Hand-over after the visit to a builder of machine-tool feed axes.

They need a brushless AC servo motor with holding brake, encoder and belt pulley. Some of the slides run vertically.

**Ratings.** 32 N m at stall, 96 N m for seconds, 6 kW at 2,000 rpm, both directions. Their drive gives 400 V, 20 A continuously and 60 A peak. With the power off, the motor must hold 40 N m. Slides creep during finishing cuts, so the unpowered shaft may not pulse by more than 1 N m peak to peak.

**Fit.** Flange FF165 (pilot 130 mm, four M10 screws on a 165 mm circle), bolted to their steel plate, 450 x 370 x 30 mm. Keyed shaft end 32 x 58 mm with M12 centre thread. We deliver it with a 30-groove S8M pulley for their 50 mm belt. In normal running the belt pulls 1,500 N, with 200 N axially. At most 700 mm long, 170 wide and 225 high, without cables, and 60 kg. Fitters hoist it by an M8 eye bolt.

**Connections.** One power cable (four cores and a screened pair) through an M25 gland at the side. One 17-pin M23 signal connector carries a 2,500-line incremental encoder, three commutation signals and the winding temperature.

**Surroundings.** Air up to 40 °C with chips and coolant mist, so no fan; IP54. Bearings should last 20,000 h.

**Business.** 400 a year. Factory cost should stay under 1,600 euros, and special tools must pay for themselves within two years. We are a motor works with our own machine shop. Only two people run the winding shop, so there are no hours to spare for hand-laid windings.

## Design

**What the belt and the heat ask for**

The pulley's pitch radius is 30 × 8 / 2π = 38.2 mm. Stall torque therefore pulls the belt with 840 N, and peak torque with 2,510 N. The 1,500 N in the brief is the running case; the shaft must also survive 2.5 kN for seconds. 6 kW at 2,000 rpm is 28.6 N m, so the hot running point lies close to stall.

There is no fan. A housing 0.6 m round and 0.415 m long has 0.25 m² of surface. At 10 W/m²K and 70 K it sheds about 175 W, and the customer's plate has to take much of the rest. Losses therefore belong in the stator, next to the housing. An induction motor would make heat in its rotor, where only the bearings and the air gap lead it away, so I put permanent magnets on the rotor.

**A long stack in a square frame**

The 170 mm limit rules out a full round FF165 flange of about 200 mm. I cut the flange to 151 mm square and keep its four ears. The housing is a cross in section, 150 mm over the flats, with its corners cut back to leave room behind the flange for the M10 screws.

The stator is 130 mm across with an 80 mm bore. The rotor is 78 mm, which leaves a 1 mm air gap. With a 300 mm stack, the shear at the rotor's surface is 32 / (2π × 0.039² × 0.3) = 11 kPa at stall and 33 kPa at peak, reasonable without cooling.

A distributed winding would run smoothly, but its end turns cross several teeth, need length at both ends, and at 400 motors a year are mostly laid by hand. Twelve wound teeth with eight poles suit a needle winder and two people. Each coil has 44 turns of 1 mm wire, and the four coils of a phase are in parallel. At 19 A each wire carries 4.75 A, or 6 A/mm². A coil takes about 29 m of wire, so a hot phase has some 0.22 Ω, and 16 A at 6 kW costs 3 × 16² × 0.22 = 170 W. The 2.2 mm needle passes the 3.4 mm slot mouth.

Every slot holds two phases. Folded PPSU liners insulate the iron, and a tee-shaped PPSU wedge closes each slot and parts the phases. Moulded PPS caps carry the end turns. To avoid loose, hand-twisted joints, all 24 coil tails pass through laser-cut copper rings, one for the star point and three for the phases. They are soldered and potted in a moulded trough.

**Creeping without cogging**

Twelve slots and eight poles cog 24 times a turn, every 15°. I build the rotor from ten sintered hubs, each with its first north pole 3.75° off the keyway. Turning the rear five over steps the halves by 7.5°, half a period, with one pressing tool. Magnets of 40° arc deal with the next harmonic. A glass bandage 0.3 mm thick holds them; a 28 g magnet at 2,000 rpm pulls only about 45 N.

**Shaft, bearings and brake**

The belt's middle lies 96 mm ahead of the front bearing's middle, and the bearings are 403.5 mm apart. At 1,500 N the front bearing carries 1,860 N and the rear one 360 N. A 6307 with a rating of about 33 kN then lasts (33,000 / 1,860)³ million turns, over 45,000 h. The 200 N axially, the wave spring's 210 N and the rotor's weight raise its load to about 2,000 N, which still leaves over 37,000 h. The rear bearing is a 6007. Both have metal shields and high-temperature grease, since rubbing seals would add heat.

The front bearing is fixed in a grey-iron shield, which grows with heat like the bearing. The rear one floats on a wave spring in an aluminium shield. That seat opens by about 0.05 mm when hot, but the belt's steady pull keeps the ring on one side.

In bending, the C45 shaft is most stressed at the 33 mm circlip groove ahead of the front bearing: 1,500 N × 85.5 mm / 3,528 mm³ = 36 MPa, and 61 MPa at peak. The groove's notch factor of about 3 makes that 109 and 183 MPa, where C45 bears some 230 MPa in alternating bending. The pulley key presses on its hub with 6,000 N / (35 × 3 mm) = 57 MPa at peak.

A bought permanent-magnet brake of 48 N m could sit at the rear, but its magnets would be neighbours of the magnetic commutation sensors. I put it behind the front bearing. The price is a lead that must run back through a groove in the stator. The bearing retainer carries the brake, and two 4 mm dowels pass its torque to the shield at 500 N each.

**Feedback that can be set and changed from outside**

Three Hall latches on a slotted board sit in a cup in the rear shield and read an eight-pole ring on the shaft. The board can be aligned after the motor is closed. A bought 58 mm encoder sits outside on its own flange, driven by an Oldham coupling, so it can be changed with both shields in place. An encoder built in would be shorter, but the standard one costs less at this volume.

**Where tool money goes**

857 sheets a motor make 343,000 laminations a year, so I plan on a stamping die, though its payback isn't shown yet. An extrusion die gives the housing its cross and grooves. In aluminium the housing weighs 7.3 kg; in iron it would weigh about 19 kg and take the motor to 63 kg. The caps, ring insulators and trough are moulded.

Four hundred castings a year do not carry pressure dies within two years. Both shields, the terminal box and the encoder cover are sand cast, with draft and 2 mm of stock on machined faces. The lid and copper rings are laser cut. Shaft, retainer, carrier, encoder flange and lifting block are turned or milled from bar and plate.

**Closing it up**

The wound stator goes into the housing at 180 °C with 0.22 mm of grip. Aluminium outgrows steel by roughly 0.15 mm at 120 °C, so about 0.07 mm remains. A dowel in a back groove clocks the stack.

The front shield is closed round bearing, retainer and brake on the bench, then pressed onto the finished rotor. The brake's gap is gauged before a guard ring covers it. The rotor slides into the stator and the brake lead is plugged before the shield meets the housing. Rear shield, shaft seal, Hall board, terminal box, encoder and pulley follow.

Three phase leads and the brake pair rise through grommets to studs and a two-way strip. Encoder, Hall board and thermistor fill all 17 signal pins. For service, lid, encoder, Hall board and shaft seal come off from outside.

**Check against the brief**

- 32 and 96 N m within 20 and 60 A: to be tested. At 1.78 N m/A, stall needs 18 A, for which I allow 19 A; I estimate 101 N m at 58 A.
- 6 kW at 2,000 rpm in 40 °C air: to be tested, like the torques, in both directions. I estimate 118 °C in the winding on the customer's plate. On a mount that takes no heat, the motor must be derated.
- 400 V: to be tested under load. The winding generates 216 V at 2,000 rpm; what its inductance adds at peak current is still to be measured.
- Holding 40 N m: missed when hot. Cold, the brake's rating of 48 N m is enough. By 100 °C neodymium loses some 9% of its flux, and 48 × 0.91² leaves 39.7 N m, nothing to spare under a hanging slide. It needs a stronger brake, chosen by its hot torque and tested at 100 °C; room, mass and dowels must be worked out again.
- Pulsing under 1 N m: to be tested; estimate 0.5 N m.
- Flange (130 mm pilot, four 11 mm holes on 165 mm), shaft end (32 x 58 mm, M12), pulley (30 grooves, 54 mm wide for the 50 mm belt), eye thread (M8) and both connections (M25, and M23 with 17 pins): met; the gland's cap nut is fitted with the cable.
- 1,500 N belt pull: met, with 109 of 230 MPa in the shaft's groove. At that tension, however, the slack span goes loose above 1,500 × 0.0382 = 57 N m, so at 96 N m the belt may jump. The builder must say whether he can tension it to 2,510 N; that would cut the front bearing's life to about 10,000 h and call for a bigger one. Tooth jump must then be tested on the machine. On a vertical slide a jump or a torn belt drops the load past a closed brake, so such a slide needs a second brake on its own side of the belt, to be settled with the builder.
- 200 N axially: met; with the spring that makes 410 N, against half the front bearing's static rating of 19 kN, and a shoulder and the retainer hold it.
- Bearings 20,000 h: fatigue life met at 1,500 N, with over 37,000 h; grease life at the rear, at 105 to 110 °C, to be tested.
- Length 630 mm of 700, width 151 mm of 170, height 201.5 mm of 225: met.
- Mass under 60 kg: estimated at 51 kg, to be weighed.
- IP54: to be tested, with plug mated and gland closed on its cable.
- Cost and tool payback: not costed. Parts, hours and every die and mould must be priced against 1,600 euros and two years before release. Sand castings, machine-wound teeth, one hub for both rotor halves and the standard encoder serve them.

The lifting block sits well ahead of the housing's middle, over the centre of mass, so the motor hangs about level. With the eye 35 mm further back it would hang some 16° nose down. A strap round the pulley's hub would level it, but would have to come off before the pulley enters the customer's plate, and the nose would then dip by the fitters' hands. Each kilogram that the stronger brake adds moves the centre some 3 mm toward the pulley, so the block's place must be taken again with that brake's mass.

I haven't drawn the stronger brake into the model below, and that holds up its release. For vertical slides, so does the second brake, which belongs to the builder's machine.

design.py (build123d, millimetres) builds the pieces and their assembly, and ends with product, the parts list, where each made piece names the folder of its shop programs. Its other words: bodies: what moves as one, the first standing still; joins: how the copies of a body hold; joints: a tree, each at 0 in the pose drawn; order: each copy with the way it comes from, and how far; show: about six seconds of the product at work; stands: false if it is held, hung or bolted down; mounted: what a wall, door or bench holds; part_of: the larger machine; carries: the load of its use; yearly: how many are made in a year; spec: the ratings, loads, sizes and flows of such a product; drives: what moves each axis; harnesses: wires and cables with their ends, holds and runs, cut to length. Part 1 of 3:

FILE: design.py
"""Brushless AC servo motor, 150 frame: eight poles, 32 N m at stall, 6 kW at 2000 rpm, with holding brake, Hall sensors, encoder and pulley."""

import functools
from math import atan2, cos, degrees, hypot, pi, radians, sin, sqrt, tan

from build123d import *


# Round pieces are drawn with z along the shaft and y up. Sizes that end in _X run from the rear shield's back toward the pulley.

# Threads, fits and castings
PITCH = {3: 0.5, 4: 0.7, 5: 0.8, 6: 1, 8: 1.25, 12: 1.75}
CLEAR = {3: 3.4, 4: 4.5, 5: 5.5, 6: 6.6, 12: 13}
LEAD_IN, SHOULDER_EDGE = 0.5, 0.3
SLIP, SPIGOT_PLAY, BEARING_GRIP, CORE_GRIP = 0.06, 0.04, 0.01, 0.03
STATOR_GRIP = 0.22  # the housing is shrunk on at 180 C; at 120 C it still grips by 0.07, which holds over 2000 N m
SQUEEZED = 0.8  # share of its thickness that a flat rubber gasket keeps
DRAFT, POCKET_DRAFT, STOCK = 1, 2, 2
CORD, GROOVE_W, GROOVE_DEPTH = 2, 2.65, 1.5  # O-ring grooves, ISO 3601-2

# Housing
FRAME, FLAT = 150, 100
HALF, CORNER = FRAME / 2, FLAT / 2
CORNER_SLOPE = [(54, CORNER), (CORNER, 58)]
HOUSING_X, HOUSING_L = 8, 415
SIDE_GROOVES, SIDE_GROOVE = [25 + 5.5 * i for i in range(5)], (2.6, 1.5)
TOP_GROOVES, FINE_GROOVE = [39.5 + 3 * i for i in range(3)], (1.5, 1)
CORNER_GROOVES = [61.5 + 3.4 * i for i in range(4)]
SPIGOT_D, SPIGOT_L = 133, 8
RAW_BORE, STOP_BORE, REAR_ROOM, FRONT_ROOM = 125, 128, 62, 46
SHIELD_SCREWS = [(sx * 39.5, sy * 67.5) for sy in (1, -1) for sx in (1, -1)]
SHIELD_THREAD, TOP_THREAD = 17, 10.5
DOWEL_AT, DOWEL_D, DOWEL_L = (66, -40), 4, 10
LEAD_X, LEAD_Y, LEAD_SLOT = 30, 14, 22
GUIDE_X, GUIDE_D, GUIDE_L = 368, 5, 12  # a dowel that rides in the stack's lowest groove and clocks it

# Stator: twelve wound teeth
STATOR_D, STATOR_BORE, STACK_X, STACK_L, STATOR_SHEET = 130, 80, 76, 300, 0.35
SLOTS, POLES = 12, 8
SLOT_PITCH, POLE_PITCH = 360 // SLOTS, 360 // POLES
TOOTH_W, TOOTH_ROOT, SLOT_MOUTH, SLOT_FROM, SLOT_R = 11, 57, 3.4, 42, 0.6
BACK_GROOVE_R = 3.5
LINER_T, LINER_LIP, LINER_CUFF, WEDGE, WEDGE_WEB = 0.3, 2, 3, (0.8, 9.6), (16, 1)
CHEEK_T, CHEEK_H, CHEEK_W = 1.5, 15.5, (10, 20)

# Winding: in star, each phase four coils of 44 turns in parallel; 108 V per 1000 rpm and 1.78 N m/A when hot
# The winder's needle is 2.2 wide; it has 3.4 in the slot's mouth and 3.5 between two finished coils.
WIRE_D, TURN_PITCH, LAYERS = 1, 1.12, (range(0, 12), range(11, 0, -1), range(1, 12), range(10, 0, -1))
ENAMELLED_D = 1.06  # over the enamel, IEC 60317
LAYER_STEP = 1.6  # each layer stands out further at the rear, where the wire crosses the one below
FIRST_TOOTH = 120
PHASES = "WVU"  # of the three rings, from the first tooth on: U, V, W turn the shaft clockwise, seen from the pulley, as IEC 60034-8 asks
SENSOR_TOOTH, SENSOR_D, SENSOR_L, SENSOR_OUT = 12, 3, 12, 2

# Connections: a star ring and three phase rings, potted in a trough that stands on the tooth caps
TROUGH_D, TROUGH_BORE, TROUGH_H, TROUGH_WALL, RESIN_H = 121, 83, 17, 1.5, 16.5
BUS_D, BUS_BORE, BUS_T, BUS_TAB, TAIL_HOLE = 97, 86.5, 1.5, 3.6, 1.15
INSULATOR_D, INSULATOR_T = 101, 1.5
LEAD_LUG, LEAD_LUG_W, LEAD_HOLE, LEAD_D = (53.5, 2), 5.5, 2.8, 3.3
BUS_TIERS = [TROUGH_WALL + i * (BUS_T + INSULATOR_T) for i in range(4)]
TROUGH_X, TAIL_L = STACK_X - CHEEK_H, CHEEK_H + BUS_TIERS[-1] + BUS_T + 1.5

# Rotor
ROTOR_D, BANDAGE_T, MAGNET_T, MAGNET_ARC, MAGNET_L = 78, 0.3, 5, 40, 29.6  # this arc cancels the cogging of 48 a turn, which the skew leaves
CORE_D, CORE_SEAT, CORE_HUBS, RIB = ROTOR_D - 2 * (BANDAGE_T + MAGNET_T), 40, 10, (1.5, 2.75)
CORE_HUB_L = STACK_L / CORE_HUBS
SKEW = 3.75  # from a hub's keyway to its first north pole; half of the hubs are turned over, which steps them by half a cogging period
BALANCE_D, BALANCE_L = 76, 6
CORE_SHIM = 1  # chosen in steps of 0.1, from 0.1 to 2, to fill what the hubs leave before the circlip

# Front shield: flange IEC 60072 FF165
FRONT_X, FRONT_L, EAR_T, EAR_D = HOUSING_X + HOUSING_L, 51, 23, 199
PILOT_D, PILOT_H, MOUNT_PCD, MOUNT_HOLE = 130, 3.5, 165, 11
HEAD_RECESS = 22  # for washers ISO 7089 M10
NOTCH_FROM, NOTCH_TO, NOTCH_FLOOR, NOTCH_DEPTH, NOTCH_R = 33.5, 50.5, 61.5, 21, 5.5
FRONT_CAVITY, FRONT_FLOOR = 118, 16.5
FACE_POCKET = (53, 11, 50, 16)  # radius, width, arc and depth

# Bearings, retainer and seal
JOURNAL = 35
FRONT_BEARING_D, FRONT_BEARING_W, FRONT_BALL, FRONT_BEARING_X = 80, 21, 13.5, 441  # ISO 15, 6307
REAR_BEARING_D, REAR_BEARING_W, REAR_BALL, REAR_BEARING_X = 62, 14, 8, 41  # ISO 15, 6007
SHOULDER_D, SPRING_L = 69, 3
SEAL_D, SEAL_W, SEAL_X = 62, 7, 466  # DIN 3760; it is changed from outside, and pressed up to a shoulder
RACE_ROOM, THROAT_D, CORED_HOLE = 1, 54, 50  # the throat passes the press tube for the inner ring, and the opened circlip
FRONT_SHOULDER = FRONT_BEARING_X + FRONT_BEARING_W - FRONT_X
RETAINER_D, RETAINER_T, RETAINER_R, RETAINER_SEAT = 112, 8, 48, 43
RETAINER_GAP, RETAINER_DOWELS = 0.5, (20, 200)  # the screws, at 4 N m, clamp the bearing alone; dowels take the brake's torque
RETAINER_X = FRONT_X + FRONT_FLOOR - RETAINER_GAP - RETAINER_T
RETAINER_L = FRONT_BEARING_X - RETAINER_X
M5_BORE, BRAKE_SCREW_SEAT = 10, 2.7

# Brake
BRAKE_SEAT, BRAKE_HUB_X, BRAKE_HUB_L, BRAKE_GAP, ARMATURE_D = 45, 386, 22, 0.3, 100
BRAKE_X = BRAKE_HUB_X + BRAKE_HUB_L + BRAKE_GAP
SHIM_T = 0.5  # one on each side of the hub, chosen in steps of 0.1 to set the gap
COLLAR_X = BRAKE_HUB_X - SHIM_T
GUARD_D, GUARD_BORE, GUARD_L, GUARD_SEAT = 106, 103, 22, 6
BRAKE_SOCKET, BRAKE_SOCKET_R, BRAKE_SOCKET_X, BRAKE_SOCKET_ANGLE, BRAKE_GROOVE = (6, 10, 9), 57.5, 408, 190, 60

# Shaft: end DIN 748 32 x 58 with centre thread DIN 332 M12, its shoulder in the plane of the flange as IEC 60072 asks
SHAFT_X, STUB_D, STUB_L, FEEDBACK_SEAT, JOURNAL_X, COLLAR_D = 10.5, 6, 6, 16, 36, 52
END_D, END_L, END_X, END_THREAD = 32, 58, FRONT_X + FRONT_L, 28
KEYS = {"pulley": (10, 8, 45, 5, END_D, END_X + END_L / 2),  # DIN 6885 A: width, height, length, depth, shaft, middle
        "brake": (14, 9, BRAKE_HUB_L + 7, 5.5, BRAKE_SEAT, BRAKE_HUB_X + (BRAKE_HUB_L + 7) / 2),  # form AB: cut square at the hub's end
        "core": (12, 8, 310, 5, CORE_SEAT, STACK_X + STACK_L / 2),
        "feedback": (5, 5, 14, 3, FEEDBACK_SEAT, 27)}

# Rear shield
PAD_H, BOSS_AT, BOSS_D, BOSS_H, BOSS_DRAFT, BOSS_THREAD, BOSS_BLEND = 1, 63, 22, 18, 4, 14, 2
CUP_D, CUP_BORE, CUP_L, CUP_FLOOR, CUP_THROAT = 78, 66, 56, 32, 46
WINDOW_X, WINDOW = 24.5, (32, 13)
WEB_POCKET = (54, 11, 45, 7.5)  # radius, width, arc and depth

# Hall board and pole wheel
BOARD_D, BOARD_BORE, BOARD_T, BOARD_SLOT, SPACER_L = 64, 26, 1.6, (6, 3.2), 3
BOARD_X = CUP_FLOOR - SPACER_L
FEEDBACK_R, FEEDBACK_ANGLES = 27, (30, 150, 270)
HALL_R, HALL_ANGLES = 16, (270, 300, 240)  # H1, H2 and H3 seen from the rear, in line with a tooth of U, V and W in this order
CARRIER_X, CARRIER_BACK, CARRIER_D, CARRIER_HUB, POLE_RING_T = 19, 3, 38, 24, 3
CARRIER_L = JOURNAL_X - CARRIER_X
POLE_FLAT = 11  # opposite the key, at a change of pole: a sensor switches as a rotor pole passes the middle of its tooth

# Encoder flange and cover; the encoder has a 58 mm synchro flange
DISC_D, DISC_T, DISC_SCREW_R = 98, 6, 42
DISC_X = -PAD_H - DISC_T
DISC_SPIGOT, DISC_BORE, DISC_BOSS_H, ENCODER_SEAT, M4_BORE = 7, 24, 2, 7, 8
ENCODER_D, ENCODER_L, ENCODER_PILOT, ENCODER_PILOT_H, ENCODER_SCREW_R = 58, 36, 50, 3, 21
ENCODER_X, ENCODER_ANGLES = DISC_X - DISC_BOSS_H, (30, 150, 270)
WAY_R, WAY, WAY_TOP, WAY_FLOOR, WAY_L = 27.5, (13, 7), 34.5, 3.5, 20  # for the feedback wires and their plug, through the flange and over the encoder
CHANNEL = (WAY[0], 14, 5.5)
COUPLING_D, COUPLING_X, HUB_L, SLIDER_L, TENON, END_FLOAT = 15, -2, 6, 6, (4, 2.5), 0.2
PLUG_DEPTH, THIN_GASKET = 2, 0.5
COVER_D, COVER_L, COVER_BORE, COVER_END, COVER_EDGE = 69, 45.5, 61, 4, 1.5
COVER_X = DISC_X - SQUEEZED * THIN_GASKET
LUG_R, LUG_D, LUG_T, LUG_ANGLES = 38.5, 9, 4.5, (30, 150, 270)
TOWER_W, TOWER_H, TOWER_HOLE = 38, 54, 25
STEP_W, STEP_H, STEP_L = 52, 38, 9
SOCKET_X, SOCKET_BASE, SOCKET_HOLES, SOCKET_BASE_T, SOCKET_THREAD = -35, 33, 26, 2.5, 7
SOCKET_D, SOCKET_H, NOSE_D, NOSE_H, NOSE_L, INSERT_D, INSERT_L = 22.5, 42, 20.5, 25.5, 25.5, 17.5, 12
INSERT_THROAT = 16  # the shoulder behind the insert keeps clear of the outer contacts
SWIVEL_SCREWS, SWIVEL_H = (180, 240), 7.5

# Terminal box, drawn about the middle of its underside
BOX_X, BOX_W, BOX_H, BOX_R, GASKET_T = 68.5, 115, 44, 7, 1
GASKET_GAP = SQUEEZED * GASKET_T
BOX_Z = FRAME
PLINTH, PLINTH_R = (103, 70), 6  # stands bare on bare metal of the housing; the gasket lies round it
BOX_ROOM, BOX_FLOOR, POST_D = 104, 4, 13
LID_W, LID_T, LID_R, LID_HOLES, LID_THREAD = 113, 2, 6, 100, 11
FOAM_T, LID_GAP, LID_PAD_D, LID_PAD_HOLE, LID_WINDOW_R = 1.5, 1, 7.5, 8, 25  # four bare pads stop the lid on its foam and earth it
BOX_TOP = BOX_H + LID_GAP
BOX_GASKET, GASKET_WINDOW = (LID_W, FLAT - 2, 3), [side + 0.4 for side in PLINTH]
PLATE_PAD_W, PLATE_PAD_OUT, PLATE_PAD_DRAFT, PLATE_PAD_H = 57, 59.5, 2.5, 43
NAMEPLATE, LABEL, FILM = (44, 28), (30, 12), 0.2
GLAND_AT, GLAND_FACE, GLAND_SEAT, REDUCER_T = (23.5, 22.5), 56.5, 41, 2.5
ENTRY_D, GLAND_D, ENTRY_PITCH, ENTRY_WALL = 32, 25, 1.5, 7.5  # EN 60423 threads
TABLE, TABLE_AT, TABLE_H = (70, 84), (11, 4), 7
BOX_SCREWS = [(sx * 40, sy * 31) for sx in (1, -1) for sy in (1, -1)]
GROMMETS, GROMMET_HOLE = [(LEAD_X - BOX_X, s * LEAD_Y) for s in (-1, 1)], 16
TERMINALS_AT, STUDS, STUD_FACE, TERMINAL_EARS = (8, -7), [-22.5 + 15 * i for i in range(4)], 12, [(-17, -15), (-17, 15)]
STRIP_AT, STRIP_WAYS, STRIP_PITCH, STRIP_H, STRIP_EARS = (-4, 39), 2, 5, 13, [(-10, 0), (10, 0)]
FOOT_T, LUG_GAP = 4, 0.8
EARTH_AT, EARTH_THREAD = (37, -19), 8  # the earth screw clamps lug, box and housing together, metal on metal
TERMINAL_SCREWS = [(TERMINALS_AT[0] + x, TERMINALS_AT[1] + y) for x, y in TERMINAL_EARS]
STRIP_SCREWS = [(STRIP_AT[0] + x, STRIP_AT[1] + y) for x, y in STRIP_EARS]

# Lifting block, for an M8 eye bolt DIN 580, over the centre of mass
BLOCK_X, BLOCK, BLOCK_R, BLOCK_SEAT = 267, (28, 76, 15.5), 3, 7
BLOCK_SCREWS = [(sx * 7, sy * 31) for sx in (1, -1) for sy in (1, -1)]
DIMPLES, DIMPLE_D, DIMPLE_DEPTH = [(0, 20), (0, -20)], 7, 0.5

# Pulley for an S8M belt, 50 wide
TEETH, PULLEY_D = 30, 75.02
S8M_WIDTH, S8M_DEPTH, S8M_FLANK, S8M_FLOOR, S8M_ROOT, S8M_TIP, S8M_CORD = 5.2, 2.83, 5.3, 4.04, 0.4, 0.75, 0.686  # groove of ISO 13050
PULLEY_L, TEETH_L, PULLEY_HUB = 103, 54, 56
RIM_D, RIM_T, RIM_BEVEL = 85, 2.5, 1
PULLEY_FIT, PULLEY_RECESS, WASHER_D, WASHER_T = END_L + 1, 44, 42, 8

# Circlips DIN 471: shaft, groove, groove width, thickness, the face that is held, the side that the clip lies on
CIRCLIPS = [(FEEDBACK_SEAT, 15.2, 1.1, 1, CARRIER_X, -1),
            (JOURNAL, 33, 1.6, 1.5, REAR_BEARING_X, -1),
            (BRAKE_SEAT, 42.5, 1.85, 1.75, BRAKE_HUB_X + BRAKE_HUB_L + SHIM_T, 1),
            (JOURNAL, 33, 1.6, 1.5, FRONT_BEARING_X + FRONT_BEARING_W, 1),
            (CORE_SEAT, 37.5, 1.85, 1.75, STACK_X - BALANCE_L - CORE_SHIM, -1)]

STATOR_SHEETS = round(STACK_L / STATOR_SHEET)
DIAGONALS, SQUARE = (45, 135, 225, 315), (0, 90, 180, 270)
ON_BASE = (Align.CENTER, Align.CENTER, Align.MIN)
CUT = Mode.SUBTRACT


# ---------------------------------------------------------------- features

def polar(r, angle):
    return r * cos(radians(angle)), r * sin(radians(angle))


def around(r, angles):
    return [polar(r, a) for a in angles]


def square(side):
    return [(sx * side / 2, sy * side / 2) for sx, sy in ((1, 1), (-1, 1), (-1, -1), (1, -1))]


def lean(height, angle=DRAFT):
    return height * tan(radians(angle))


def chamfered(outline):
    """Corners (diameter, z) of a turned outline; a third number chamfers that corner."""
    corners, points = [Vector(p[0] / 2, p[1]) for p in outline], []
    for i, p in enumerate(outline):
        here, beside = corners[i], (corners[i - 1], corners[(i + 1) % len(outline)])
        points += [here + (other - here).normalized() * p[2] for other in beside] if len(p) > 2 else [here]
    return [(2 * p.X, p.Y) for p in points]


def turned(outline, mode=Mode.ADD):
    with BuildSketch(Plane.XZ) as section:
        with BuildLine():
            Polyline([(d / 2, z) for d, z in chamfered(outline)], close=True)
        make_face()
    revolve(section.sketch, Axis.Z, mode=mode)


def ring(outside, inside, z0, z1, edge=0, mode=Mode.ADD):
    corners = [(inside, z0), (outside, z0), (outside, z1), (inside, z1)]
    turned([(d, z, edge) if edge and d else (d, z) for d, z in corners], mode)


def holes(points, d, start, end, plane=Plane.XY, mode=CUT):
    with BuildSketch(plane.offset(start)) as circles:
        with Locations(*points):
            Circle(d / 2)
    extrude(circles.sketch, amount=end - start, mode=mode)


def tapped(points, d, start, end, plane=Plane.XY):
    """Blind threads, drilled three pitches deeper."""
    holes(points, d, start, end, plane)
    holes(points, round(d - PITCH[d], 1), start, end + 3 * PITCH[d] * (1 if end > start else -1), plane)


def o_ring_groove(d, z):
    ring(d + 1, d - 2 * GROOVE_DEPTH, z - GROOVE_W / 2, z + GROOVE_W / 2, mode=CUT)


def arc_pockets(z, angles, r, width, arc, depth):
    with BuildSketch(Plane.XY.offset(z)) as pockets:
        for angle in angles:
            with BuildLine(mode=Mode.PRIVATE):
                middle = CenterArc((0, 0), r, angle - arc / 2, arc)
            SlotArc(middle, width)
    extrude(pockets.sketch, amount=depth, dir=(0, 0, -1), taper=POCKET_DRAFT, mode=CUT)


def keyway_reach(key):
    width, height, _, depth, shaft, _ = KEYS[key]
    return shaft / 2 + height - depth + 0.3


def hub_keyway(key, length):
    Box(keyway_reach(key), KEYS[key][0], length, align=(Align.MIN, Align.CENTER, Align.MIN), mode=CUT)


def sector(inside, outside, start, end, height):
    with BuildSketch(Plane.XZ.rotated((0, 0, start))) as section:
        with Locations((inside, 0)):
            Rectangle(outside - inside, height, align=Align.MIN)
    revolve(section.sketch, Axis.Z, end - start)


def four_quarters(quarter):
    half = quarter + [(-x, y) for x, y in reversed(quarter)]
    return half + [(-x, -y) for x, y in half]


TOP = Plane(origin=(0, 0, 0), x_dir=(0, 0, 1), z_dir=(0, 1, 0))  # a round piece seen from above: along the shaft, then across


# ---------------------------------------------------------------- housing and shields

def housing_outline():
    def grooves(places, size, face):
        width, depth = size
        steps = ((-width / 2, 0), (-width / 2 + 0.3, depth), (width / 2 - 0.3, depth), (width / 2, 0))
        return [(face - down, at + along) for at in places for along, down in steps]

    top = [(x, y) for y, x in reversed(grooves(TOP_GROOVES, FINE_GROOVE, HALF))]
    return four_quarters([*grooves(SIDE_GROOVES, SIDE_GROOVE, HALF), (HALF, CORNER - LEAD_IN), (HALF - LEAD_IN, CORNER), *CORNER_SLOPE,
                          *grooves(CORNER_GROOVES, FINE_GROOVE, CORNER), (CORNER, HALF - LEAD_IN), (CORNER - LEAD_IN, HALF), *top])


TOP_SCREWS = [(at + x - HOUSING_X, y) for at, points in ((BOX_X, BOX_SCREWS), (BLOCK_X, BLOCK_SCREWS)) for x, y in points]
EARTH_SCREW = (BOX_X + EARTH_AT[0] - HOUSING_X, EARTH_AT[1])


def make_housing():
    stop, front = STACK_X - HOUSING_X, HOUSING_L - FRONT_ROOM
    with BuildPart() as housing:
        with BuildSketch():
            Polygon(*housing_outline(), align=None)
        extrude(amount=HOUSING_L)
        turned([(0, 0), (SPIGOT_D + 1.5, 0), (SPIGOT_D, 2), (SPIGOT_D, REAR_ROOM - 4), (STOP_BORE, REAR_ROOM), (STOP_BORE, stop),
                (STATOR_D, stop), (STATOR_D, front), (SPIGOT_D, front + 4), (SPIGOT_D, HOUSING_L - 2), (SPIGOT_D + 1.5, HOUSING_L), (0, HOUSING_L)], CUT)
        for face, way in ((0, 1), (HOUSING_L, -1)):
            tapped(SHIELD_SCREWS, 6, face, face + way * SHIELD_THREAD)
            holes([DOWEL_AT], DOWEL_D, face, face + way * 8)
        with BuildSketch(TOP.offset(HALF)):
            with Locations((LEAD_X - HOUSING_X, 0)):
                SlotCenterToCenter(2 * LEAD_Y, LEAD_SLOT, rotation=90)
        extrude(amount=-15, mode=CUT)
        tapped(TOP_SCREWS, 5, HALF, HALF - TOP_THREAD, TOP)
        tapped([EARTH_SCREW], 5, HALF, HALF - EARTH_THREAD, TOP)
        holes([(GUIDE_X - HOUSING_X, 0)], GUIDE_D, -HALF, 15 - HALF, TOP)
    return housing.part


@functools.cache
def front_shield_casting():
    parting, face, pilot = FRONT_L - EAR_T, FRONT_L + STOCK, FRONT_L + PILOT_H + STOCK
    with BuildPart() as casting:
        with BuildSketch(Plane.XY.offset(parting)):
            Rectangle(FRAME + 1, FRAME + 1)
            Circle(EAR_D / 2, mode=Mode.INTERSECT)
        extrude(amount=EAR_T + STOCK, taper=DRAFT)
        with BuildSketch(Plane.XY.offset(parting)) as neck:
            Rectangle(FRAME + 1, FLAT + 1)
            Rectangle(FLAT + 1, FRAME + 1)
            Rectangle(FLAT + 8, FLAT + 8)
            with Locations(*around(MOUNT_PCD / 2, DIAGONALS)):
                Circle(HEAD_RECESS / 2, mode=CUT)
        extrude(amount=parting + STOCK, dir=(0, 0, -1), taper=DRAFT)
        turned([(0, -STOCK), (SPIGOT_D + 2 * STOCK + 0.4, -STOCK), (SPIGOT_D + 2 * STOCK, -SPIGOT_L - STOCK), (0, -SPIGOT_L - STOCK)])
        turned([(0, face), (PILOT_D + 2 * STOCK + 0.2, face), (PILOT_D + 2 * STOCK, pilot), (0, pilot)])
        raw, floor = FRONT_CAVITY - 2 * STOCK, FRONT_FLOOR - STOCK
        turned([(0, -SPIGOT_L - STOCK), (raw + 1, -SPIGOT_L - STOCK), (raw - 1, floor, 3), (FRONT_BEARING_D - 2 * STOCK, floor, 1),
                (FRONT_BEARING_D - 2 * STOCK - 1.6, FRONT_SHOULDER - STOCK, 3), (CORED_HOLE, FRONT_SHOULDER - STOCK, 1),
                (CORED_HOLE - 1.2, pilot), (0, pilot)], CUT)
        arc_pockets(pilot, SQUARE, *FACE_POCKET)
    return casting.part


def bearing_side_bore():
    room = FRONT_SHOULDER + RACE_ROOM
    return [(FRONT_CAVITY + 2, -SPIGOT_L), (FRONT_CAVITY, -SPIGOT_L + 1), (FRONT_CAVITY, FRONT_FLOOR, 1.5), (FRONT_BEARING_D, FRONT_FLOOR, LEAD_IN),
            (FRONT_BEARING_D, FRONT_SHOULDER), (SHOULDER_D, FRONT_SHOULDER), (SHOULDER_D, room), (THROAT_D, room)]


def seal_side_bore():
    pilot = FRONT_L + PILOT_H
    return [(SEAL_D + 1, pilot), (SEAL_D, pilot - 1.5), (SEAL_D, SEAL_X - FRONT_X), (THROAT_D, SEAL_X - FRONT_X)]


def make_front_shield():
    pilot, beyond = FRONT_L + PILOT_H, EAR_D + 10
    with BuildPart() as shield:
        add(front_shield_casting())
        turned([(0, -SPIGOT_L), (SPIGOT_D - SPIGOT_PLAY, -SPIGOT_L, 0.8), (SPIGOT_D - SPIGOT_PLAY, 0), (beyond, 0), (beyond, FRONT_L),
                (PILOT_D, FRONT_L), (PILOT_D, pilot, LEAD_IN), (0, pilot)], Mode.INTERSECT)
        turned([(0, -SPIGOT_L), *bearing_side_bore(), *seal_side_bore()[::-1], (0, pilot)], CUT)
        o_ring_groove(SPIGOT_D, -SPIGOT_L / 2)
        with BuildSketch(Plane.XY.offset(FRONT_L)):  # open pockets for the heads of the shield screws
            with GridLocations(NOTCH_FROM + NOTCH_TO, 2 * NOTCH_FLOOR + 30, 2, 2):
                RectangleRounded(NOTCH_TO - NOTCH_FROM, 30, NOTCH_R)
        extrude(amount=-NOTCH_DEPTH, mode=CUT)
        holes(SHIELD_SCREWS, CLEAR[6], 0, FRONT_L)
        holes(around(MOUNT_PCD / 2, DIAGONALS), MOUNT_HOLE, 0, FRONT_L)
        holes(around(MOUNT_PCD / 2, DIAGONALS), HEAD_RECESS - 1, 0, FRONT_L - EAR_T + 0.5)
        holes(around(RETAINER_R, DIAGONALS), CLEAR[5], 0, pilot)
        holes(around(RETAINER_R, DIAGONALS), M5_BORE, RETAINER_SEAT, pilot)
        holes([DOWEL_AT], DOWEL_D + 0.1, 0, 6)
        with Locations(*[Pos(x, y, FRONT_FLOOR) * Rot(180, 0, 0) for x, y in around(RETAINER_R, RETAINER_DOWELS)]):
            CounterSinkHole((DOWEL_D + 0.1) / 2, DOWEL_D / 2 + LEAD_IN, 5, 90)
    return shield.part


BOSSES = [(BOSS_AT, 0), (-BOSS_AT, 0)]


def boss_blend():
    """The fillet round a boss's foot, which runs out at the plate's edge."""
    foot, side = BOSS_D / 2 + BOSS_BLEND - 0.2, BOSS_D / 2 - lean(BOSS_BLEND, BOSS_DRAFT) - 0.05
    with BuildPart() as blend:
        with BuildSketch(Plane.XZ):
            with BuildLine():
                Polyline((side, -BOSS_BLEND), (0, -BOSS_BLEND), (0, 0), (foot, 0))
                RadiusArc((foot, 0), (side, -BOSS_BLEND), -1.2 * BOSS_BLEND)
            make_face()
        revolve(axis=Axis.Z)
        split(bisect_by=Plane((HALF - 0.8 - BOSS_AT, 0, 0), z_dir=(-1, 0, 0.2)))
    return blend.part


@functools.cache
def rear_shield_casting():
    blend = boss_blend()
    parting, web, back, end = HOUSING_X + STOCK, HOUSING_X + SPIGOT_L + STOCK, -PAD_H - STOCK, CUP_L + STOCK
    with BuildPart() as casting:
        with BuildSketch(Plane.XY.offset(parting)) as plate:
            Rectangle(FRAME, FLAT)
            Rectangle(FLAT, FRAME)
            fillet(plate.vertices().filter_by(lambda v: abs(abs(v.X) - abs(v.Y)) < 1), 7)
            fillet(plate.vertices().filter_by(lambda v: max(abs(v.X), abs(v.Y)) > HALF - 1), 1.5)
        extrude(amount=parting, dir=(0, 0, -1), taper=DRAFT)
        fillet(casting.edges().group_by(Axis.Z)[0], 0.6)
        with BuildSketch():
            with Locations(*BOSSES):
                Circle(BOSS_D / 2)
        extrude(amount=BOSS_H + STOCK, dir=(0, 0, -1), taper=BOSS_DRAFT)
        with PolarLocations(BOSS_AT, len(BOSSES)):
            add(blend)
        turned([(0, back), (DISC_D - 0.3, back), (DISC_D, 0), (DISC_D, parting), (SPIGOT_D + 2 * STOCK + 0.4, parting), (SPIGOT_D + 2 * STOCK, web),
                (CUP_D + 2 * STOCK + 1.5, web, 2), (CUP_D + 2 * STOCK - 0.5, end), (0, end)])
        rib = REAR_BEARING_X - SPRING_L + STOCK
        turned([(0, back), (CUP_BORE - 2 * STOCK, back), (CUP_BORE - 2 * STOCK, CUP_FLOOR - STOCK, 2), (CUP_THROAT - 2 * STOCK, CUP_FLOOR - STOCK),
                (CUP_THROAT - 2 * STOCK, rib), (REAR_BEARING_D - 2 * STOCK, rib, 2), (REAR_BEARING_D - 2 * STOCK, end), (0, end)], CUT)
        arc_pockets(web, (90, 270), *WEB_POCKET)
    return casting.part


# The O-ring seals on the face, so that the coupling is felt to engage before the ring is touched.
CUP_MOUTH = [(CUP_BORE + 2 * GROOVE_W, -PAD_H), (CUP_BORE + 2 * GROOVE_W, GROOVE_DEPTH - PAD_H), (CUP_BORE, GROOVE_DEPTH - PAD_H, SHOULDER_EDGE)]


def make_rear_shield():
    web, seat, beyond = HOUSING_X + SPIGOT_L, REAR_BEARING_X - SPRING_L, EAR_D
    with BuildPart() as shield:
        add(rear_shield_casting())
        turned([(0, -BOSS_H), (beyond, -BOSS_H), (beyond, HOUSING_X), (SPIGOT_D - SPIGOT_PLAY, HOUSING_X), (SPIGOT_D - SPIGOT_PLAY, web, 0.8),
                (CUP_D, web, 1.5), (CUP_D, CUP_L, 1), (0, CUP_L)], Mode.INTERSECT)
        ring(DISC_D + 2, 0, -BOSS_H, -PAD_H, mode=CUT)
        turned([(0, -PAD_H), *CUP_MOUTH, (CUP_BORE, CUP_FLOOR), (CUP_THROAT, CUP_FLOOR), (CUP_THROAT, seat),
                (REAR_BEARING_D, seat), (REAR_BEARING_D, CUP_L - 0.8), (REAR_BEARING_D + 1.6, CUP_L), (0, CUP_L)], CUT)
        o_ring_groove(SPIGOT_D, HOUSING_X + SPIGOT_L / 2)
        with BuildSketch(TOP.offset(CUP_D / 2)):  # window for the thermistor's plug
            with Locations((WINDOW_X, 0)):
                SlotOverall(*WINDOW, rotation=90)
        extrude(amount=-11, mode=CUT)
        holes(SHIELD_SCREWS, CLEAR[6], 0, HOUSING_X)
        holes([DOWEL_AT], DOWEL_D + 0.1, HOUSING_X, HOUSING_X - 4.5)
        tapped(BOSSES, 8, -BOSS_H, BOSS_THREAD - BOSS_H)
        tapped(around(DISC_SCREW_R, DIAGONALS), 4, -PAD_H, 9)
        holes(around(FEEDBACK_R, FEEDBACK_ANGLES), 3, CUP_FLOOR, seat)
    return shield.part


def make_retainer():
    spigot = FRONT_BEARING_D - SLIP
    with BuildPart() as retainer:
        turned([(SHOULDER_D, 0, LEAD_IN), (RETAINER_D, 0, LEAD_IN), (RETAINER_D, RETAINER_T, LEAD_IN), (spigot, RETAINER_T),
                (spigot, RETAINER_L, LEAD_IN), (SHOULDER_D, RETAINER_L, LEAD_IN)])
        holes(around(RETAINER_R, DIAGONALS), 5, 0, RETAINER_T)
        holes(around(RETAINER_R, RETAINER_DOWELS), DOWEL_D, 0, RETAINER_T)
        holes(around(RETAINER_R, SQUARE), CLEAR[5], 0, RETAINER_T)
        holes(around(RETAINER_R, SQUARE), M5_BORE, BRAKE_SCREW_SEAT, RETAINER_T)
    return retainer.part


def make_brake_guard():
    """Keeps the brake's lead off the armature; it is bonded on once the air gap has been gauged."""
    with BuildPart() as guard:
        turned([(GUARD_BORE, 0), (GUARD_D, 0), (GUARD_D, GUARD_L), (GUARD_BORE, GUARD_L, LEAD_IN)])
    return guard.part


def make_lifting_block():
    length, width, height = BLOCK
    with BuildPart() as block:
        with BuildSketch():
            RectangleRounded(length, width, BLOCK_R)
        extrude(amount=height)
        chamfer(block.edges().group_by(Axis.Z)[-1], LEAD_IN)
        holes(BLOCK_SCREWS, CLEAR[5], 0, height)
        holes(BLOCK_SCREWS, M5_BORE, BLOCK_SEAT, height)
        holes([(0, 0)], 8, 0, height)
        holes(DIMPLES, DIMPLE_D, height - DIMPLE_DEPTH, height)
    return block.part


# ---------------------------------------------------------------- stator

def swung(point, angle):
    return tuple(Vector(*point).rotate(Axis.Z, angle))[:2]


def slot_corners():
    """One side of the slot that lies along +x: under the tooth's tip, at its root, and the middle of the slot's floor."""
    half = radians(SLOT_PITCH / 2)
    return [(SLOT_FROM, SLOT_FROM * tan(half) - TOOTH_W / 2 / cos(half)), swung((TOOTH_ROOT, -TOOTH_W / 2), SLOT_PITCH / 2), (TOOTH_ROOT / cos(half), 0)]


def both_sides(side):
    return side + [(x, -y) for x, y in side[-2::-1]]


def slot_outline():
    return both_sides([(STATOR_BORE / 2 - 1, SLOT_MOUTH / 2), (SLOT_FROM, SLOT_MOUTH / 2), *slot_corners()])[::-1]


def make_stator_lamination():
    with BuildPart() as lamination:
        with BuildSketch():
            Circle((STATOR_D + STATOR_GRIP) / 2)
            Circle(STATOR_BORE / 2, mode=CUT)
            with PolarLocations(0, SLOTS, SLOT_PITCH / 2):
                Polygon(*slot_outline(), align=None, mode=CUT)
            with PolarLocations(STATOR_D / 2, SLOTS):  # for the stacking pins, the brake leads and the guide dowel
                Circle(BACK_GROOVE_R, mode=CUT)
        extrude(amount=STATOR_SHEET)
    return lamination.part


def liner_corners():
    return both_sides([(SLOT_FROM, LINER_LIP), *slot_corners()])[::-1]


def make_slot_liner():
    with BuildPart() as liner:
        with BuildSketch() as section:
            Polygon(*liner_corners()[1:-1], align=None)
            fillet(section.vertices(), SLOT_R)
            offset(amount=-LINER_T, mode=CUT)
            with Locations((SLOT_FROM, 0)):
                Rectangle(2, 2 * LINER_LIP, mode=CUT)
        extrude(amount=STACK_L + 2 * LINER_CUFF)
    return liner.part


def wedge_outline():
    """A tee: its flange shuts the slot's mouth, and its web parts the two phases."""
    side = [(0, WEDGE[1] / 2), (WEDGE[0], WEDGE[1] / 2), (WEDGE[0], WEDGE_WEB[1] / 2), (WEDGE_WEB[0], WEDGE_WEB[1] / 2)]
    return [(x, -y) for x, y in side] + side[::-1]


def make_slot_wedge():
    with BuildPart() as wedge:
        with BuildSketch():
            Polygon(*wedge_outline(), align=None)
        extrude(amount=STACK_L)
    return wedge.part


WINDING_TO, SADDLE_TO = TOOTH_ROOT - LINER_T, TOOTH_ROOT + 0.1
SADDLE_FROM = WINDING_TO - (len(LAYERS[0]) + 0.5) * TURN_PITCH


def make_tooth_cap():
    """A saddle with two cheeks that carries the winding's head over the end of a tooth; its flanks back the cuffs of two liners."""
    foot, crown = TOOTH_W / 2 - 0.1, TOOTH_W / 2 + LINER_T + 0.1
    with BuildPart() as cap:
        with BuildSketch(Plane.YZ.offset(SADDLE_FROM - CHEEK_T / 4)) as saddle:
            Trapezoid(2 * foot, crown, 90 - DRAFT, align=(Align.CENTER, Align.MIN))
            fillet(saddle.vertices().group_by(Axis.Y)[-1], crown - LINER_CUFF)
        extrude(amount=SADDLE_TO - SADDLE_FROM + CHEEK_T / 2)
        with BuildSketch():
            for at, width in zip((SADDLE_FROM - CHEEK_T / 2, SADDLE_TO + CHEEK_T / 2), CHEEK_W):
                with Locations((at, 0)):
                    Rectangle(CHEEK_T, width)
        extrude(amount=CHEEK_H, taper=0.75)
        with BuildSketch():
            with Locations(((SADDLE_FROM + SADDLE_TO) / 2, 0)):
                Rectangle(SADDLE_TO - SADDLE_FROM, 8)
        extrude(amount=3.6, taper=25, mode=CUT)
    return cap.part


def conductors():
    """Where the wire passes the stack, in the order of winding, for the tooth along +x."""
    return [(WINDING_TO - (place + 0.5) * TURN_PITCH, side * (TOOTH_W / 2 + LINER_T + (layer + 0.5) * TURN_PITCH))
            for layer, places in enumerate(LAYERS) for place in places for side in (-1, 1)]


def coil_bends():
    """Start, bends and end of a wire; a bend is where it begins, where it ends, and the heading into it. Each head has two, beyond the liners' cuffs."""
    passes = conductors()
    heads = []
    for i, (a, b) in enumerate(zip(passes, passes[1:])):
        rear = LAYER_STEP * (abs(passes[0][1]) - (abs(a[1]) + abs(b[1])) / 2) / TURN_PITCH
        z, way = (rear, -1) if i % 2 else (STACK_L, 1)
        begin, finish = [Vector(*p, z + way * LINER_CUFF) for p in (a, b)]
        out, across, r = Vector(0, 0, way), (finish - begin).normalized(), (finish - begin).length / 2 - LINER_CUFF
        heads += [(begin, begin + (out + across) * r, out), (finish + (out - across) * r, finish, across)]
    return Vector(*passes[0], -TAIL_L), heads, Vector(*passes[-1], -TAIL_L)


def make_coil():
    start, bends, end = coil_bends()
    here = start
    with BuildPart() as coil:
        with BuildLine() as path:
            for begin, finish, heading in bends:
                Line(here, begin)
                TangentArc(begin, finish, tangent=heading)
                here = finish
            Line(here, end)
        with BuildSketch(Plane(start)):
            Circle(ENAMELLED_D / 2)
        sweep(path=path.wire())
    return coil.part


COIL_STARTS, COIL_ENDS = [[swung(conductors()[tail], i * SLOT_PITCH) for i in range(SLOTS)] for tail in (0, -1)]


def bus_section(tails, lead=None):
    """A ring with a pierced tab for each coil's tail, and one for its phase lead."""
    tabs = [(tail, BUS_TAB, TAIL_HOLE) for tail in tails] + [(lead, LEAD_LUG_W, LEAD_HOLE)] * bool(lead)
    with BuildSketch() as section:
        Circle(BUS_D / 2)
        for (x, y), width, _ in tabs:
            SlotCenterPoint((0.9 * x, 0.9 * y), (x, y), width)
        Circle(BUS_BORE / 2, mode=CUT)
        for at, _, hole in tabs:
            with Locations(at):
                Circle(hole / 2, mode=CUT)
    return section.sketch


def make_phase_ring():
    with BuildPart() as bus:
        extrude(bus_section(COIL_STARTS[::3], LEAD_LUG), amount=BUS_T)
    return bus.part


def make_star_ring():
    with BuildPart() as bus:
        extrude(bus_section(COIL_ENDS), amount=BUS_T)
    return bus.part


def make_ring_insulator():
    with BuildPart() as insulator:
        ring(INSULATOR_D, BUS_BORE, 0, INSULATOR_T)
    return insulator.part


def trough_room(height):
    inside, outside, draft = TROUGH_BORE + 2 * TROUGH_WALL, TROUGH_D - 2 * TROUGH_WALL, 2 * lean(height - TROUGH_WALL, 0.75)
    return [(inside, -TROUGH_WALL), (outside, -TROUGH_WALL), (outside + draft, -height), (inside - draft, -height)]


def tail_funnels(mode):
    with Locations(*COIL_STARTS, *COIL_ENDS):
        Cone(TAIL_HOLE / 2, TAIL_HOLE, TROUGH_WALL, align=(Align.CENTER, Align.CENTER, Align.MAX), mode=mode)


def make_connection_trough():
    """Open toward the rear; funnels in its floor gather the 24 tails."""
    draft = 2 * lean(TROUGH_H, 0.75)
    with BuildPart() as trough:
        turned([(TROUGH_BORE, 0), (TROUGH_D, 0), (TROUGH_D - draft, -TROUGH_H), (TROUGH_BORE + draft, -TROUGH_H)])
        turned(trough_room(TROUGH_H), CUT)
        tail_funnels(CUT)
    return trough.part


STAR_PLACE = Pos(0, 0, -BUS_TIERS[0] - BUS_T)
PHASE_PLACES = [Pos(0, 0, -tier - BUS_T) * Rot(0, 0, FIRST_TOOTH + k * SLOT_PITCH) for k, tier in enumerate(BUS_TIERS[1:])]
INSULATOR_PLACES = [Pos(0, 0, -tier) for tier in BUS_TIERS[1:]]


def potting():
    """The resin that fills the trough, 3 mm over the ends of the tails."""
    buried = [STAR_PLACE * make_star_ring(), *[place * make_phase_ring() for place in PHASE_PLACES], *[place * make_ring_insulator() for place in INSULATOR_PLACES]]
    with BuildPart() as resin:
        turned(trough_room(RESIN_H))
        add(buried, mode=CUT)
        holes(COIL_STARTS + COIL_ENDS, TAIL_HOLE + 0.1, 0, CHEEK_H - TAIL_L)
        for k, tier in enumerate(BUS_TIERS[1:]):
            holes([swung(LEAD_LUG, FIRST_TOOTH + k * SLOT_PITCH)], LEAD_D, -tier, -RESIN_H)
    return resin.part


# ---------------------------------------------------------------- rotor and pulley

def shaft_outline():
    """From the rear tip to the front tip, as (diameter, x)."""
    journal, core, brake, end = JOURNAL + BEARING_GRIP, CORE_SEAT + CORE_GRIP, BRAKE_SEAT - SLIP / 2, END_D + BEARING_GRIP
    stub, seat = STUB_D - SLIP / 2, FEEDBACK_SEAT - SLIP / 2
    shoulder, collar = REAR_BEARING_X + REAR_BEARING_W, STACK_X + STACK_L + BALANCE_L
    return [(0, SHAFT_X), (stub, SHAFT_X, LEAD_IN), (stub, SHAFT_X + STUB_L), (seat, SHAFT_X + STUB_L, 0.3), (seat, JOURNAL_X),
            (journal, JOURNAL_X, 1), (journal, shoulder), (core, shoulder, LEAD_IN), (core, collar), (COLLAR_D, collar, LEAD_IN),
            (COLLAR_D, COLLAR_X, LEAD_IN), (brake, COLLAR_X), (brake, FRONT_BEARING_X, LEAD_IN), (journal, FRONT_BEARING_X),
            (journal, END_X, SHOULDER_EDGE), (end, END_X), (end, END_X + END_L, 1), (0, END_X + END_L)]


def make_shaft():
    with BuildPart() as shaft:
        turned(shaft_outline())
        for d, root, width, _, face, side in CIRCLIPS:
            ring(d + 1, root, face, face + side * width, mode=CUT)
        for width, _, length, depth, d, middle in KEYS.values():
            with BuildSketch(TOP.offset(d / 2 - depth)):
                with Locations((middle, 0)):
                    SlotOverall(length, width)
            extrude(amount=depth + 1, mode=CUT)
        tapped([(0, 0)], 12, END_X + END_L, END_X + END_L - END_THREAD)
    return shaft.part


def hub_section(bore):
    """Eight ribs set the magnets' pitch, and their angle to the keyway."""
    with BuildSketch() as section:
        Circle(CORE_D / 2)
        with PolarLocations(CORE_D / 2, POLES, SKEW + POLE_PITCH / 2):
            RectangleRounded(2 * RIB[0], RIB[1], 0.5)
        Circle(bore / 2, mode=CUT)
        RectangleRounded(keyway_reach("core"), KEYS["core"][0], 0.3, align=(Align.MIN, Align.CENTER), mode=CUT)
    return section.sketch


def make_rotor_hub():
    with BuildPart() as hub:
        extrude(hub_section(CORE_SEAT), amount=CORE_HUB_L)
        for face, inward in ((0, 1), (CORE_HUB_L, -1)):
            turned([(0, face), (CORE_SEAT + 2 * LEAD_IN, face), (CORE_SEAT - 2 * LEAD_IN, face + 2 * LEAD_IN * inward), (0, face + 2 * LEAD_IN * inward)], CUT)
    return hub.part


def make_balance_ring():
    with BuildPart() as balance:
        ring(BALANCE_D, CORE_SEAT, 0, BALANCE_L, LEAD_IN)
        hub_keyway("core", BALANCE_L)
    return balance.part


def pulley_section():
    """Grooves with arc flanks, a crowned floor and rounded tips."""
    rim, centre = PULLEY_D / 2, S8M_WIDTH / 2 - S8M_FLANK
    flank = lambda r, side: (r, side * (centre + sqrt(S8M_FLANK ** 2 - (rim + S8M_CORD - r) ** 2)))
    floor = rim - S8M_DEPTH
    corner = floor - flank(floor, 1)[1] ** 2 / (2 * S8M_FLOOR)
    with BuildSketch() as groove:
        with BuildLine():
            for side in (1, -1):
                ThreePointArc(*[flank(r, side) for r in (corner, rim - 1, rim + S8M_CORD)])
            ThreePointArc(flank(corner, 1), (floor, 0), flank(corner, -1))
            Line(flank(rim + S8M_CORD, 1), flank(rim + S8M_CORD, -1))
        make_face()
    with BuildSketch() as section:
        Circle(rim)
        with PolarLocations(0, TEETH):
            add(groove.sketch, mode=CUT)
        fillet(section.vertices().filter_by(lambda v: hypot(v.X, v.Y) > rim - 0.01), S8M_TIP)
        fillet(section.vertices().filter_by(lambda v: hypot(v.X, v.Y) < floor), S8M_ROOT)
    return section.sketch


def pulley():
    start, end, core = PULLEY_L - RIM_T - TEETH_L, PULLEY_L - RIM_T, PULLEY_HUB
    teeth = Pos(0, 0, start) * pulley_section()
    with BuildPart() as wheel:
        extrude(teeth, amount=TEETH_L, dir=(0, 0, 1))
        turned([(0, 0), (core, 0, 1), (core, start - RIM_T), (RIM_D, start - RIM_T), (RIM_D, start - RIM_BEVEL), (PULLEY_D + 1, start), (core, start),
                (core, end), (PULLEY_D + 1, end), (RIM_D, end + RIM_BEVEL), (RIM_D, PULLEY_L), (0, PULLEY_L)])
        turned([(0, 0), (END_D + 2 * SHOULDER_EDGE, 0), (END_D, SHOULDER_EDGE), (END_D, PULLEY_FIT), (PULLEY_RECESS, PULLEY_FIT),
                (PULLEY_RECESS, PULLEY_L - 1), (PULLEY_RECESS + 2, PULLEY_L), (0, PULLEY_L)], CUT)
        hub_keyway("pulley", PULLEY_FIT)
    return wheel.part


def make_end_washer():
    with BuildPart() as washer:
        ring(WASHER_D, CLEAR[12], 0, WASHER_T, LEAD_IN)
    return washer.part


# ---------------------------------------------------------------- feedback

def make_magnet_carrier():
    hub = CARRIER_HUB - 0.1
    with BuildPart() as carrier:
        turned([(FEEDBACK_SEAT, 0), (CARRIER_D, 0), (CARRIER_D, CARRIER_BACK), (hub, CARRIER_BACK), (hub, CARRIER_L, 0.3), (FEEDBACK_SEAT, CARRIER_L, 0.3)])
        with Locations((SLIP / 2 - POLE_FLAT, 0, CARRIER_BACK)):
            Box(2, hub, CARRIER_L, align=(Align.MAX, Align.CENTER, Align.MIN), mode=CUT)
        hub_keyway("feedback", CARRIER_L)
    return carrier.part


def make_hall_board():
    with BuildPart() as board:
        with BuildSketch():
            Circle(BOARD_D / 2)
            Circle(BOARD_BORE / 2, mode=CUT)
            with PolarLocations(FEEDBACK_R, 3, FEEDBACK_ANGLES[0]):  # slots: 3 degrees each way, for the 1.5 that keys, flat and dowels can stray
                SlotOverall(*BOARD_SLOT, rotation=90, mode=CUT)
        extrude(amount=BOARD_T)
    return board.part


DISC_L, DISC_RECESS = DISC_T + DISC_SPIGOT, ENCODER_PILOT_H - DISC_BOSS_H


def make_encoder_flange():
    boss, spigot = COVER_BORE - 0.1, CUP_BORE - SLIP
    with BuildPart() as flange:
        turned([(ENCODER_PILOT, -DISC_BOSS_H + 0.2, 0.3), (boss, -DISC_BOSS_H + 0.2, 0.3), (boss, 0), (DISC_D, 0, LEAD_IN), (DISC_D, DISC_T), (spigot, DISC_T),
                (spigot, DISC_L, LEAD_IN), (DISC_BORE, DISC_L, LEAD_IN), (DISC_BORE, DISC_RECESS), (ENCODER_PILOT, DISC_RECESS)])
        with BuildSketch(Plane.XY.offset(-DISC_BOSS_H)):
            with Locations((0, WAY_R)):
                SlotOverall(*WAY)
        extrude(amount=DISC_BOSS_H + DISC_L, mode=CUT)
        with BuildSketch(Plane.XY.offset(-DISC_BOSS_H)):
            with Locations((0, WAY_TOP)):
                RectangleRounded(WAY[0], WAY_TOP - WAY_R + WAY[1] / 2, WAY[1] / 2, align=(Align.CENTER, Align.MAX))
        extrude(amount=DISC_BOSS_H + WAY_FLOOR, mode=CUT)
        holes(around(DISC_SCREW_R, DIAGONALS), CLEAR[4], 0, DISC_T)
        holes(around(LUG_R, LUG_ANGLES), 3, 0, DISC_T)
        holes(around(ENCODER_SCREW_R, ENCODER_ANGLES), CLEAR[4], 0, DISC_L)
        holes(around(ENCODER_SCREW_R, ENCODER_ANGLES), M4_BORE, ENCODER_SEAT, DISC_L)
    return flange.part


def cover_channel():
    with BuildSketch() as channel:
        with Locations((0, WAY_TOP)):
            RectangleRounded(*CHANNEL, align=(Align.CENTER, Align.MAX))
    return channel.sketch


def cover_foot():
    with BuildSketch() as foot:
        Circle(COVER_D / 2)
        RectangleRounded(STEP_W, STEP_H, 1, align=(Align.CENTER, Align.MIN))
        with PolarLocations(LUG_R - LUG_D / 2, 3, LUG_ANGLES[0]):
            SlotCenterToCenter(LUG_D, LUG_D)
    return foot.sketch

@functools.cache
def encoder_cover_casting():
    parting, length, down = Plane.XY.offset(STOCK), COVER_L + 2 * STOCK, (0, 0, -1)
    with BuildPart() as casting:
        turned([(0, STOCK), (COVER_D, STOCK), (COVER_D - 2 * lean(length), STOCK - length), (0, STOCK - length)])
        with BuildSketch(parting):
            Rectangle(TOWER_W, TOWER_H + STOCK, align=(Align.CENTER, Align.MIN))
        extrude(amount=length, dir=down, taper=DRAFT)
        with BuildSketch(parting):
            RectangleRounded(STEP_W, STEP_H + STOCK, 1, align=(Align.CENTER, Align.MIN))
        extrude(amount=STEP_L + STOCK, dir=down, taper=DRAFT)
        with BuildSketch(parting):
            with PolarLocations(LUG_R - LUG_D / 2, 3, LUG_ANGLES[0]):
                SlotCenterToCenter(LUG_D, LUG_D)
        extrude(amount=LUG_T + STOCK, dir=down, taper=DRAFT)
        floor = COVER_END + STOCK - COVER_L
        turned([(0, STOCK), (COVER_BORE - 3, STOCK), (COVER_BORE - 6, floor, 3), (0, floor)], CUT)
    return casting.part


SOCKET_SCREWS = [(SOCKET_X - COVER_X + x, y) for x, y in square(SOCKET_HOLES)]


def make_encoder_cover():
    with BuildPart() as cover:
        add(encoder_cover_casting())
        split(bisect_by=Plane.XY.offset(-COVER_L))
        fillet(cover.edges().group_by(Axis.Z)[0].sort_by(Axis.Y)[:-1], COVER_EDGE)
        with BuildSketch(Plane.YZ):
            Polygon((-HALF, -COVER_L), (TOWER_H, -COVER_L), (TOWER_H, -STEP_L), (STEP_H, -STEP_L), (STEP_H, 0), (-HALF, 0), align=None)
        extrude(amount=HALF, both=True, mode=Mode.INTERSECT)
        turned([(0, 0), (COVER_BORE + 0.6, 0), (COVER_BORE, -0.3), (COVER_BORE, COVER_END - COVER_L), (0, COVER_END - COVER_L)], CUT)
        extrude(cover_channel(), amount=-WAY_L, mode=CUT)
        holes(around(LUG_R, LUG_ANGLES), CLEAR[3], 0, -LUG_T)
        holes([(SOCKET_X - COVER_X, 0)], TOWER_HOLE, TOWER_H, 0, TOP)
        tapped(SOCKET_SCREWS, 3, TOWER_H, TOWER_H - SOCKET_THREAD, TOP)
    return cover.part


def make_cover_gasket():
    with BuildPart() as gasket:
        extrude(cover_foot(), amount=THIN_GASKET)
        holes([(0, 0)], COVER_BORE + 0.5, 0, THIN_GASKET)
        extrude(cover_channel(), amount=THIN_GASKET, mode=CUT)
        holes(around(LUG_R, LUG_ANGLES), CLEAR[3], 0, THIN_GASKET)
    return gasket.part


def make_receptacle_gasket():
    with BuildPart() as gasket:
        with BuildSketch():
            RectangleRounded(SOCKET_BASE + 1, SOCKET_BASE + 1, 3)
        extrude(amount=THIN_GASKET)
        holes([(0, 0)], TOWER_HOLE, 0, THIN_GASKET)
        holes(square(SOCKET_HOLES), CLEAR[3], 0, THIN_GASKET)
    return gasket.part


# ---------------------------------------------------------------- terminal box

@functools.cache
def terminal_box_casting():
    parting, floor = Plane.XY.offset(-STOCK), Plane.XY.offset(BOX_FLOOR)
    with BuildPart() as casting:
        with BuildSketch(parting):
            RectangleRounded(BOX_W, BOX_W, BOX_R)
        extrude(amount=BOX_TOP + 2 * STOCK, taper=DRAFT)
        with BuildSketch(parting):  # pad for the nameplate
            with Locations((-PLATE_PAD_OUT, 0)):
                RectangleRounded(20, PLATE_PAD_W + 3, 2.5, align=(Align.MIN, Align.CENTER))
        extrude(amount=PLATE_PAD_H + STOCK, taper=PLATE_PAD_DRAFT)
        with BuildSketch(Plane.XY.offset(BOX_TOP + STOCK)) as room:
            Rectangle(BOX_ROOM + 2, BOX_ROOM + 2)
            with Locations(*square(LID_HOLES + POST_D)):
                Rectangle(2 * POST_D - 2, 2 * POST_D - 2, mode=CUT)
            with Locations((0, ENTRY_WALL - GLAND_FACE - 1)):  # thicker wall for the entry's thread
                Rectangle(BOX_W, ENTRY_WALL, align=(Align.MIN, Align.MAX), mode=CUT)
            fillet(room.vertices().filter_by(lambda v: abs(v.X) > 1), 2.4)
        extrude(amount=BOX_TOP + STOCK - BOX_FLOOR, dir=(0, 0, -1), taper=1.5, mode=CUT)
        with BuildSketch(floor):  # seats for terminals and screws
            with Locations(TABLE_AT):
                RectangleRounded(*TABLE, 8)
            with Locations(*BOX_SCREWS[2:]):
                Circle(6)
        extrude(amount=TABLE_H + STOCK - BOX_FLOOR, taper=POCKET_DRAFT)
    return casting.part


def make_terminal_box():
    with BuildPart() as box:
        add(terminal_box_casting())
        Box(FRAME, FRAME, BOX_TOP, align=ON_BASE, mode=Mode.INTERSECT)
        with BuildSketch():
            Rectangle(FRAME, FRAME)
            RectangleRounded(*PLINTH, PLINTH_R, mode=CUT)
        extrude(amount=GASKET_GAP, mode=CUT)
        with BuildSketch(Plane.XY.offset(BOX_H)):
            Rectangle(FRAME, FRAME)
            with Locations(*square(LID_HOLES)):
                Circle(LID_PAD_D / 2, mode=CUT)
        extrude(amount=LID_GAP, mode=CUT)
        with BuildSketch(Plane.XY.offset(TABLE_H)):
            with Locations(TABLE_AT):
                RectangleRounded(*TABLE, 8)
        extrude(amount=STOCK + 1, mode=CUT)
        holes(BOX_SCREWS[2:], 14, TABLE_H, TABLE_H + STOCK + 1)
        holes([*BOX_SCREWS, EARTH_AT], CLEAR[5], 0, TABLE_H)
        holes(GROMMETS, GROMMET_HOLE, 0, TABLE_H)
        for points, d in ((TERMINAL_SCREWS, 4), (STRIP_SCREWS, 3)):
            holes(points, d, 0, TABLE_H)
        tapped(square(LID_HOLES), 4, BOX_TOP, BOX_H - LID_THREAD)
        holes([GLAND_AT], GLAND_SEAT, GLAND_FACE, GLAND_FACE + 5, Plane.XZ)
        holes([GLAND_AT], ENTRY_D, GLAND_FACE, GLAND_FACE - ENTRY_WALL - 1, Plane.XZ)
    return box.part


def make_lid():
    with BuildPart() as lid:
        with BuildSketch():
            RectangleRounded(LID_W, LID_W, LID_R)
        extrude(amount=LID_T)
        holes(square(LID_HOLES), CLEAR[4], 0, LID_T)
    return lid.part


def make_lid_gasket():
    with BuildPart() as gasket:
        with BuildSketch():
            RectangleRounded(LID_W, LID_W, LID_R)
            RectangleRounded(BOX_ROOM + 1, BOX_ROOM + 1, LID_WINDOW_R, mode=CUT)
        extrude(amount=FOAM_T)
        holes(square(LID_HOLES), LID_PAD_HOLE, 0, FOAM_T)
    return gasket.part


def make_box_gasket():
    with BuildPart() as gasket:
        with BuildSketch():
            RectangleRounded(*BOX_GASKET)
            RectangleRounded(*GASKET_WINDOW, PLINTH_R, mode=CUT)
        extrude(amount=GASKET_T)
    return gasket.part


def film(size):
    with BuildPart() as label:
        with BuildSketch():
            RectangleRounded(*size, 1)
        extrude(amount=FILM)
    return label.part


def make_nameplate():
    return film(NAMEPLATE)


def make_encoder_label():
    return film(LABEL)


# ---------------------------------------------------------------- bought parts

def hexagon(across_flats, z0, z1, mode=Mode.ADD, rotation=0):
    with BuildSketch(Plane.XY.offset(z0)) as section:
        RegularPolygon(across_flats / 2, 6, major_radius=False, rotation=rotation)
    extrude(section.sketch, amount=z1 - z0, mode=mode)


@functools.cache
def cap_screw(d, length):
    head, key = {3: (5.5, 2.5), 4: (7, 3), 5: (8.5, 4), 6: (10, 5), 12: (18, 10)}[d]
    with BuildPart() as screw:
        turned([(0, -length), (d, -length, min(0.12 * d, 0.6)), (d, 0), (head, 0), (head, d, 0.09 * d), (0, d)])
        hexagon(key, 0.45 * d, d, CUT)
    return screw.part


def button_screw(length):
    with BuildPart() as screw:
        turned([(0, -length), (3, -length, 0.36), (3, 0), (5.7, 0), (5.7, 0.25), (5.2, 0.7), (4, 1.3), (2.6, 1.65), (0, 1.65)])
        hexagon(2, 0.65, 1.65, CUT)
    return screw.part


def set_screw(d, length):
    with BuildPart() as screw:
        turned([(0, -length), (d, -length, 0.12 * d), (d, 0), (0, 0)])
        hexagon(d / 2, -0.65 * d, 0, CUT)
    return screw.part


def plain_ring(outside, inside, length, edge=0):
    with BuildPart() as part:
        ring(outside, inside, 0, length, edge)
    return part.part


def terminal_nut():
    with BuildPart() as nut:
        hexagon(8, 0, 4.7)
        turned([(5, 0), (9.3, 0, 0.6), (9.3, 4.7, 0.6), (5, 4.7)], Mode.INTERSECT)
    return nut.part


def o_ring(bore):
    with BuildPart() as seal:
        Torus((bore + CORD) / 2, CORD / 2)
    return seal.part
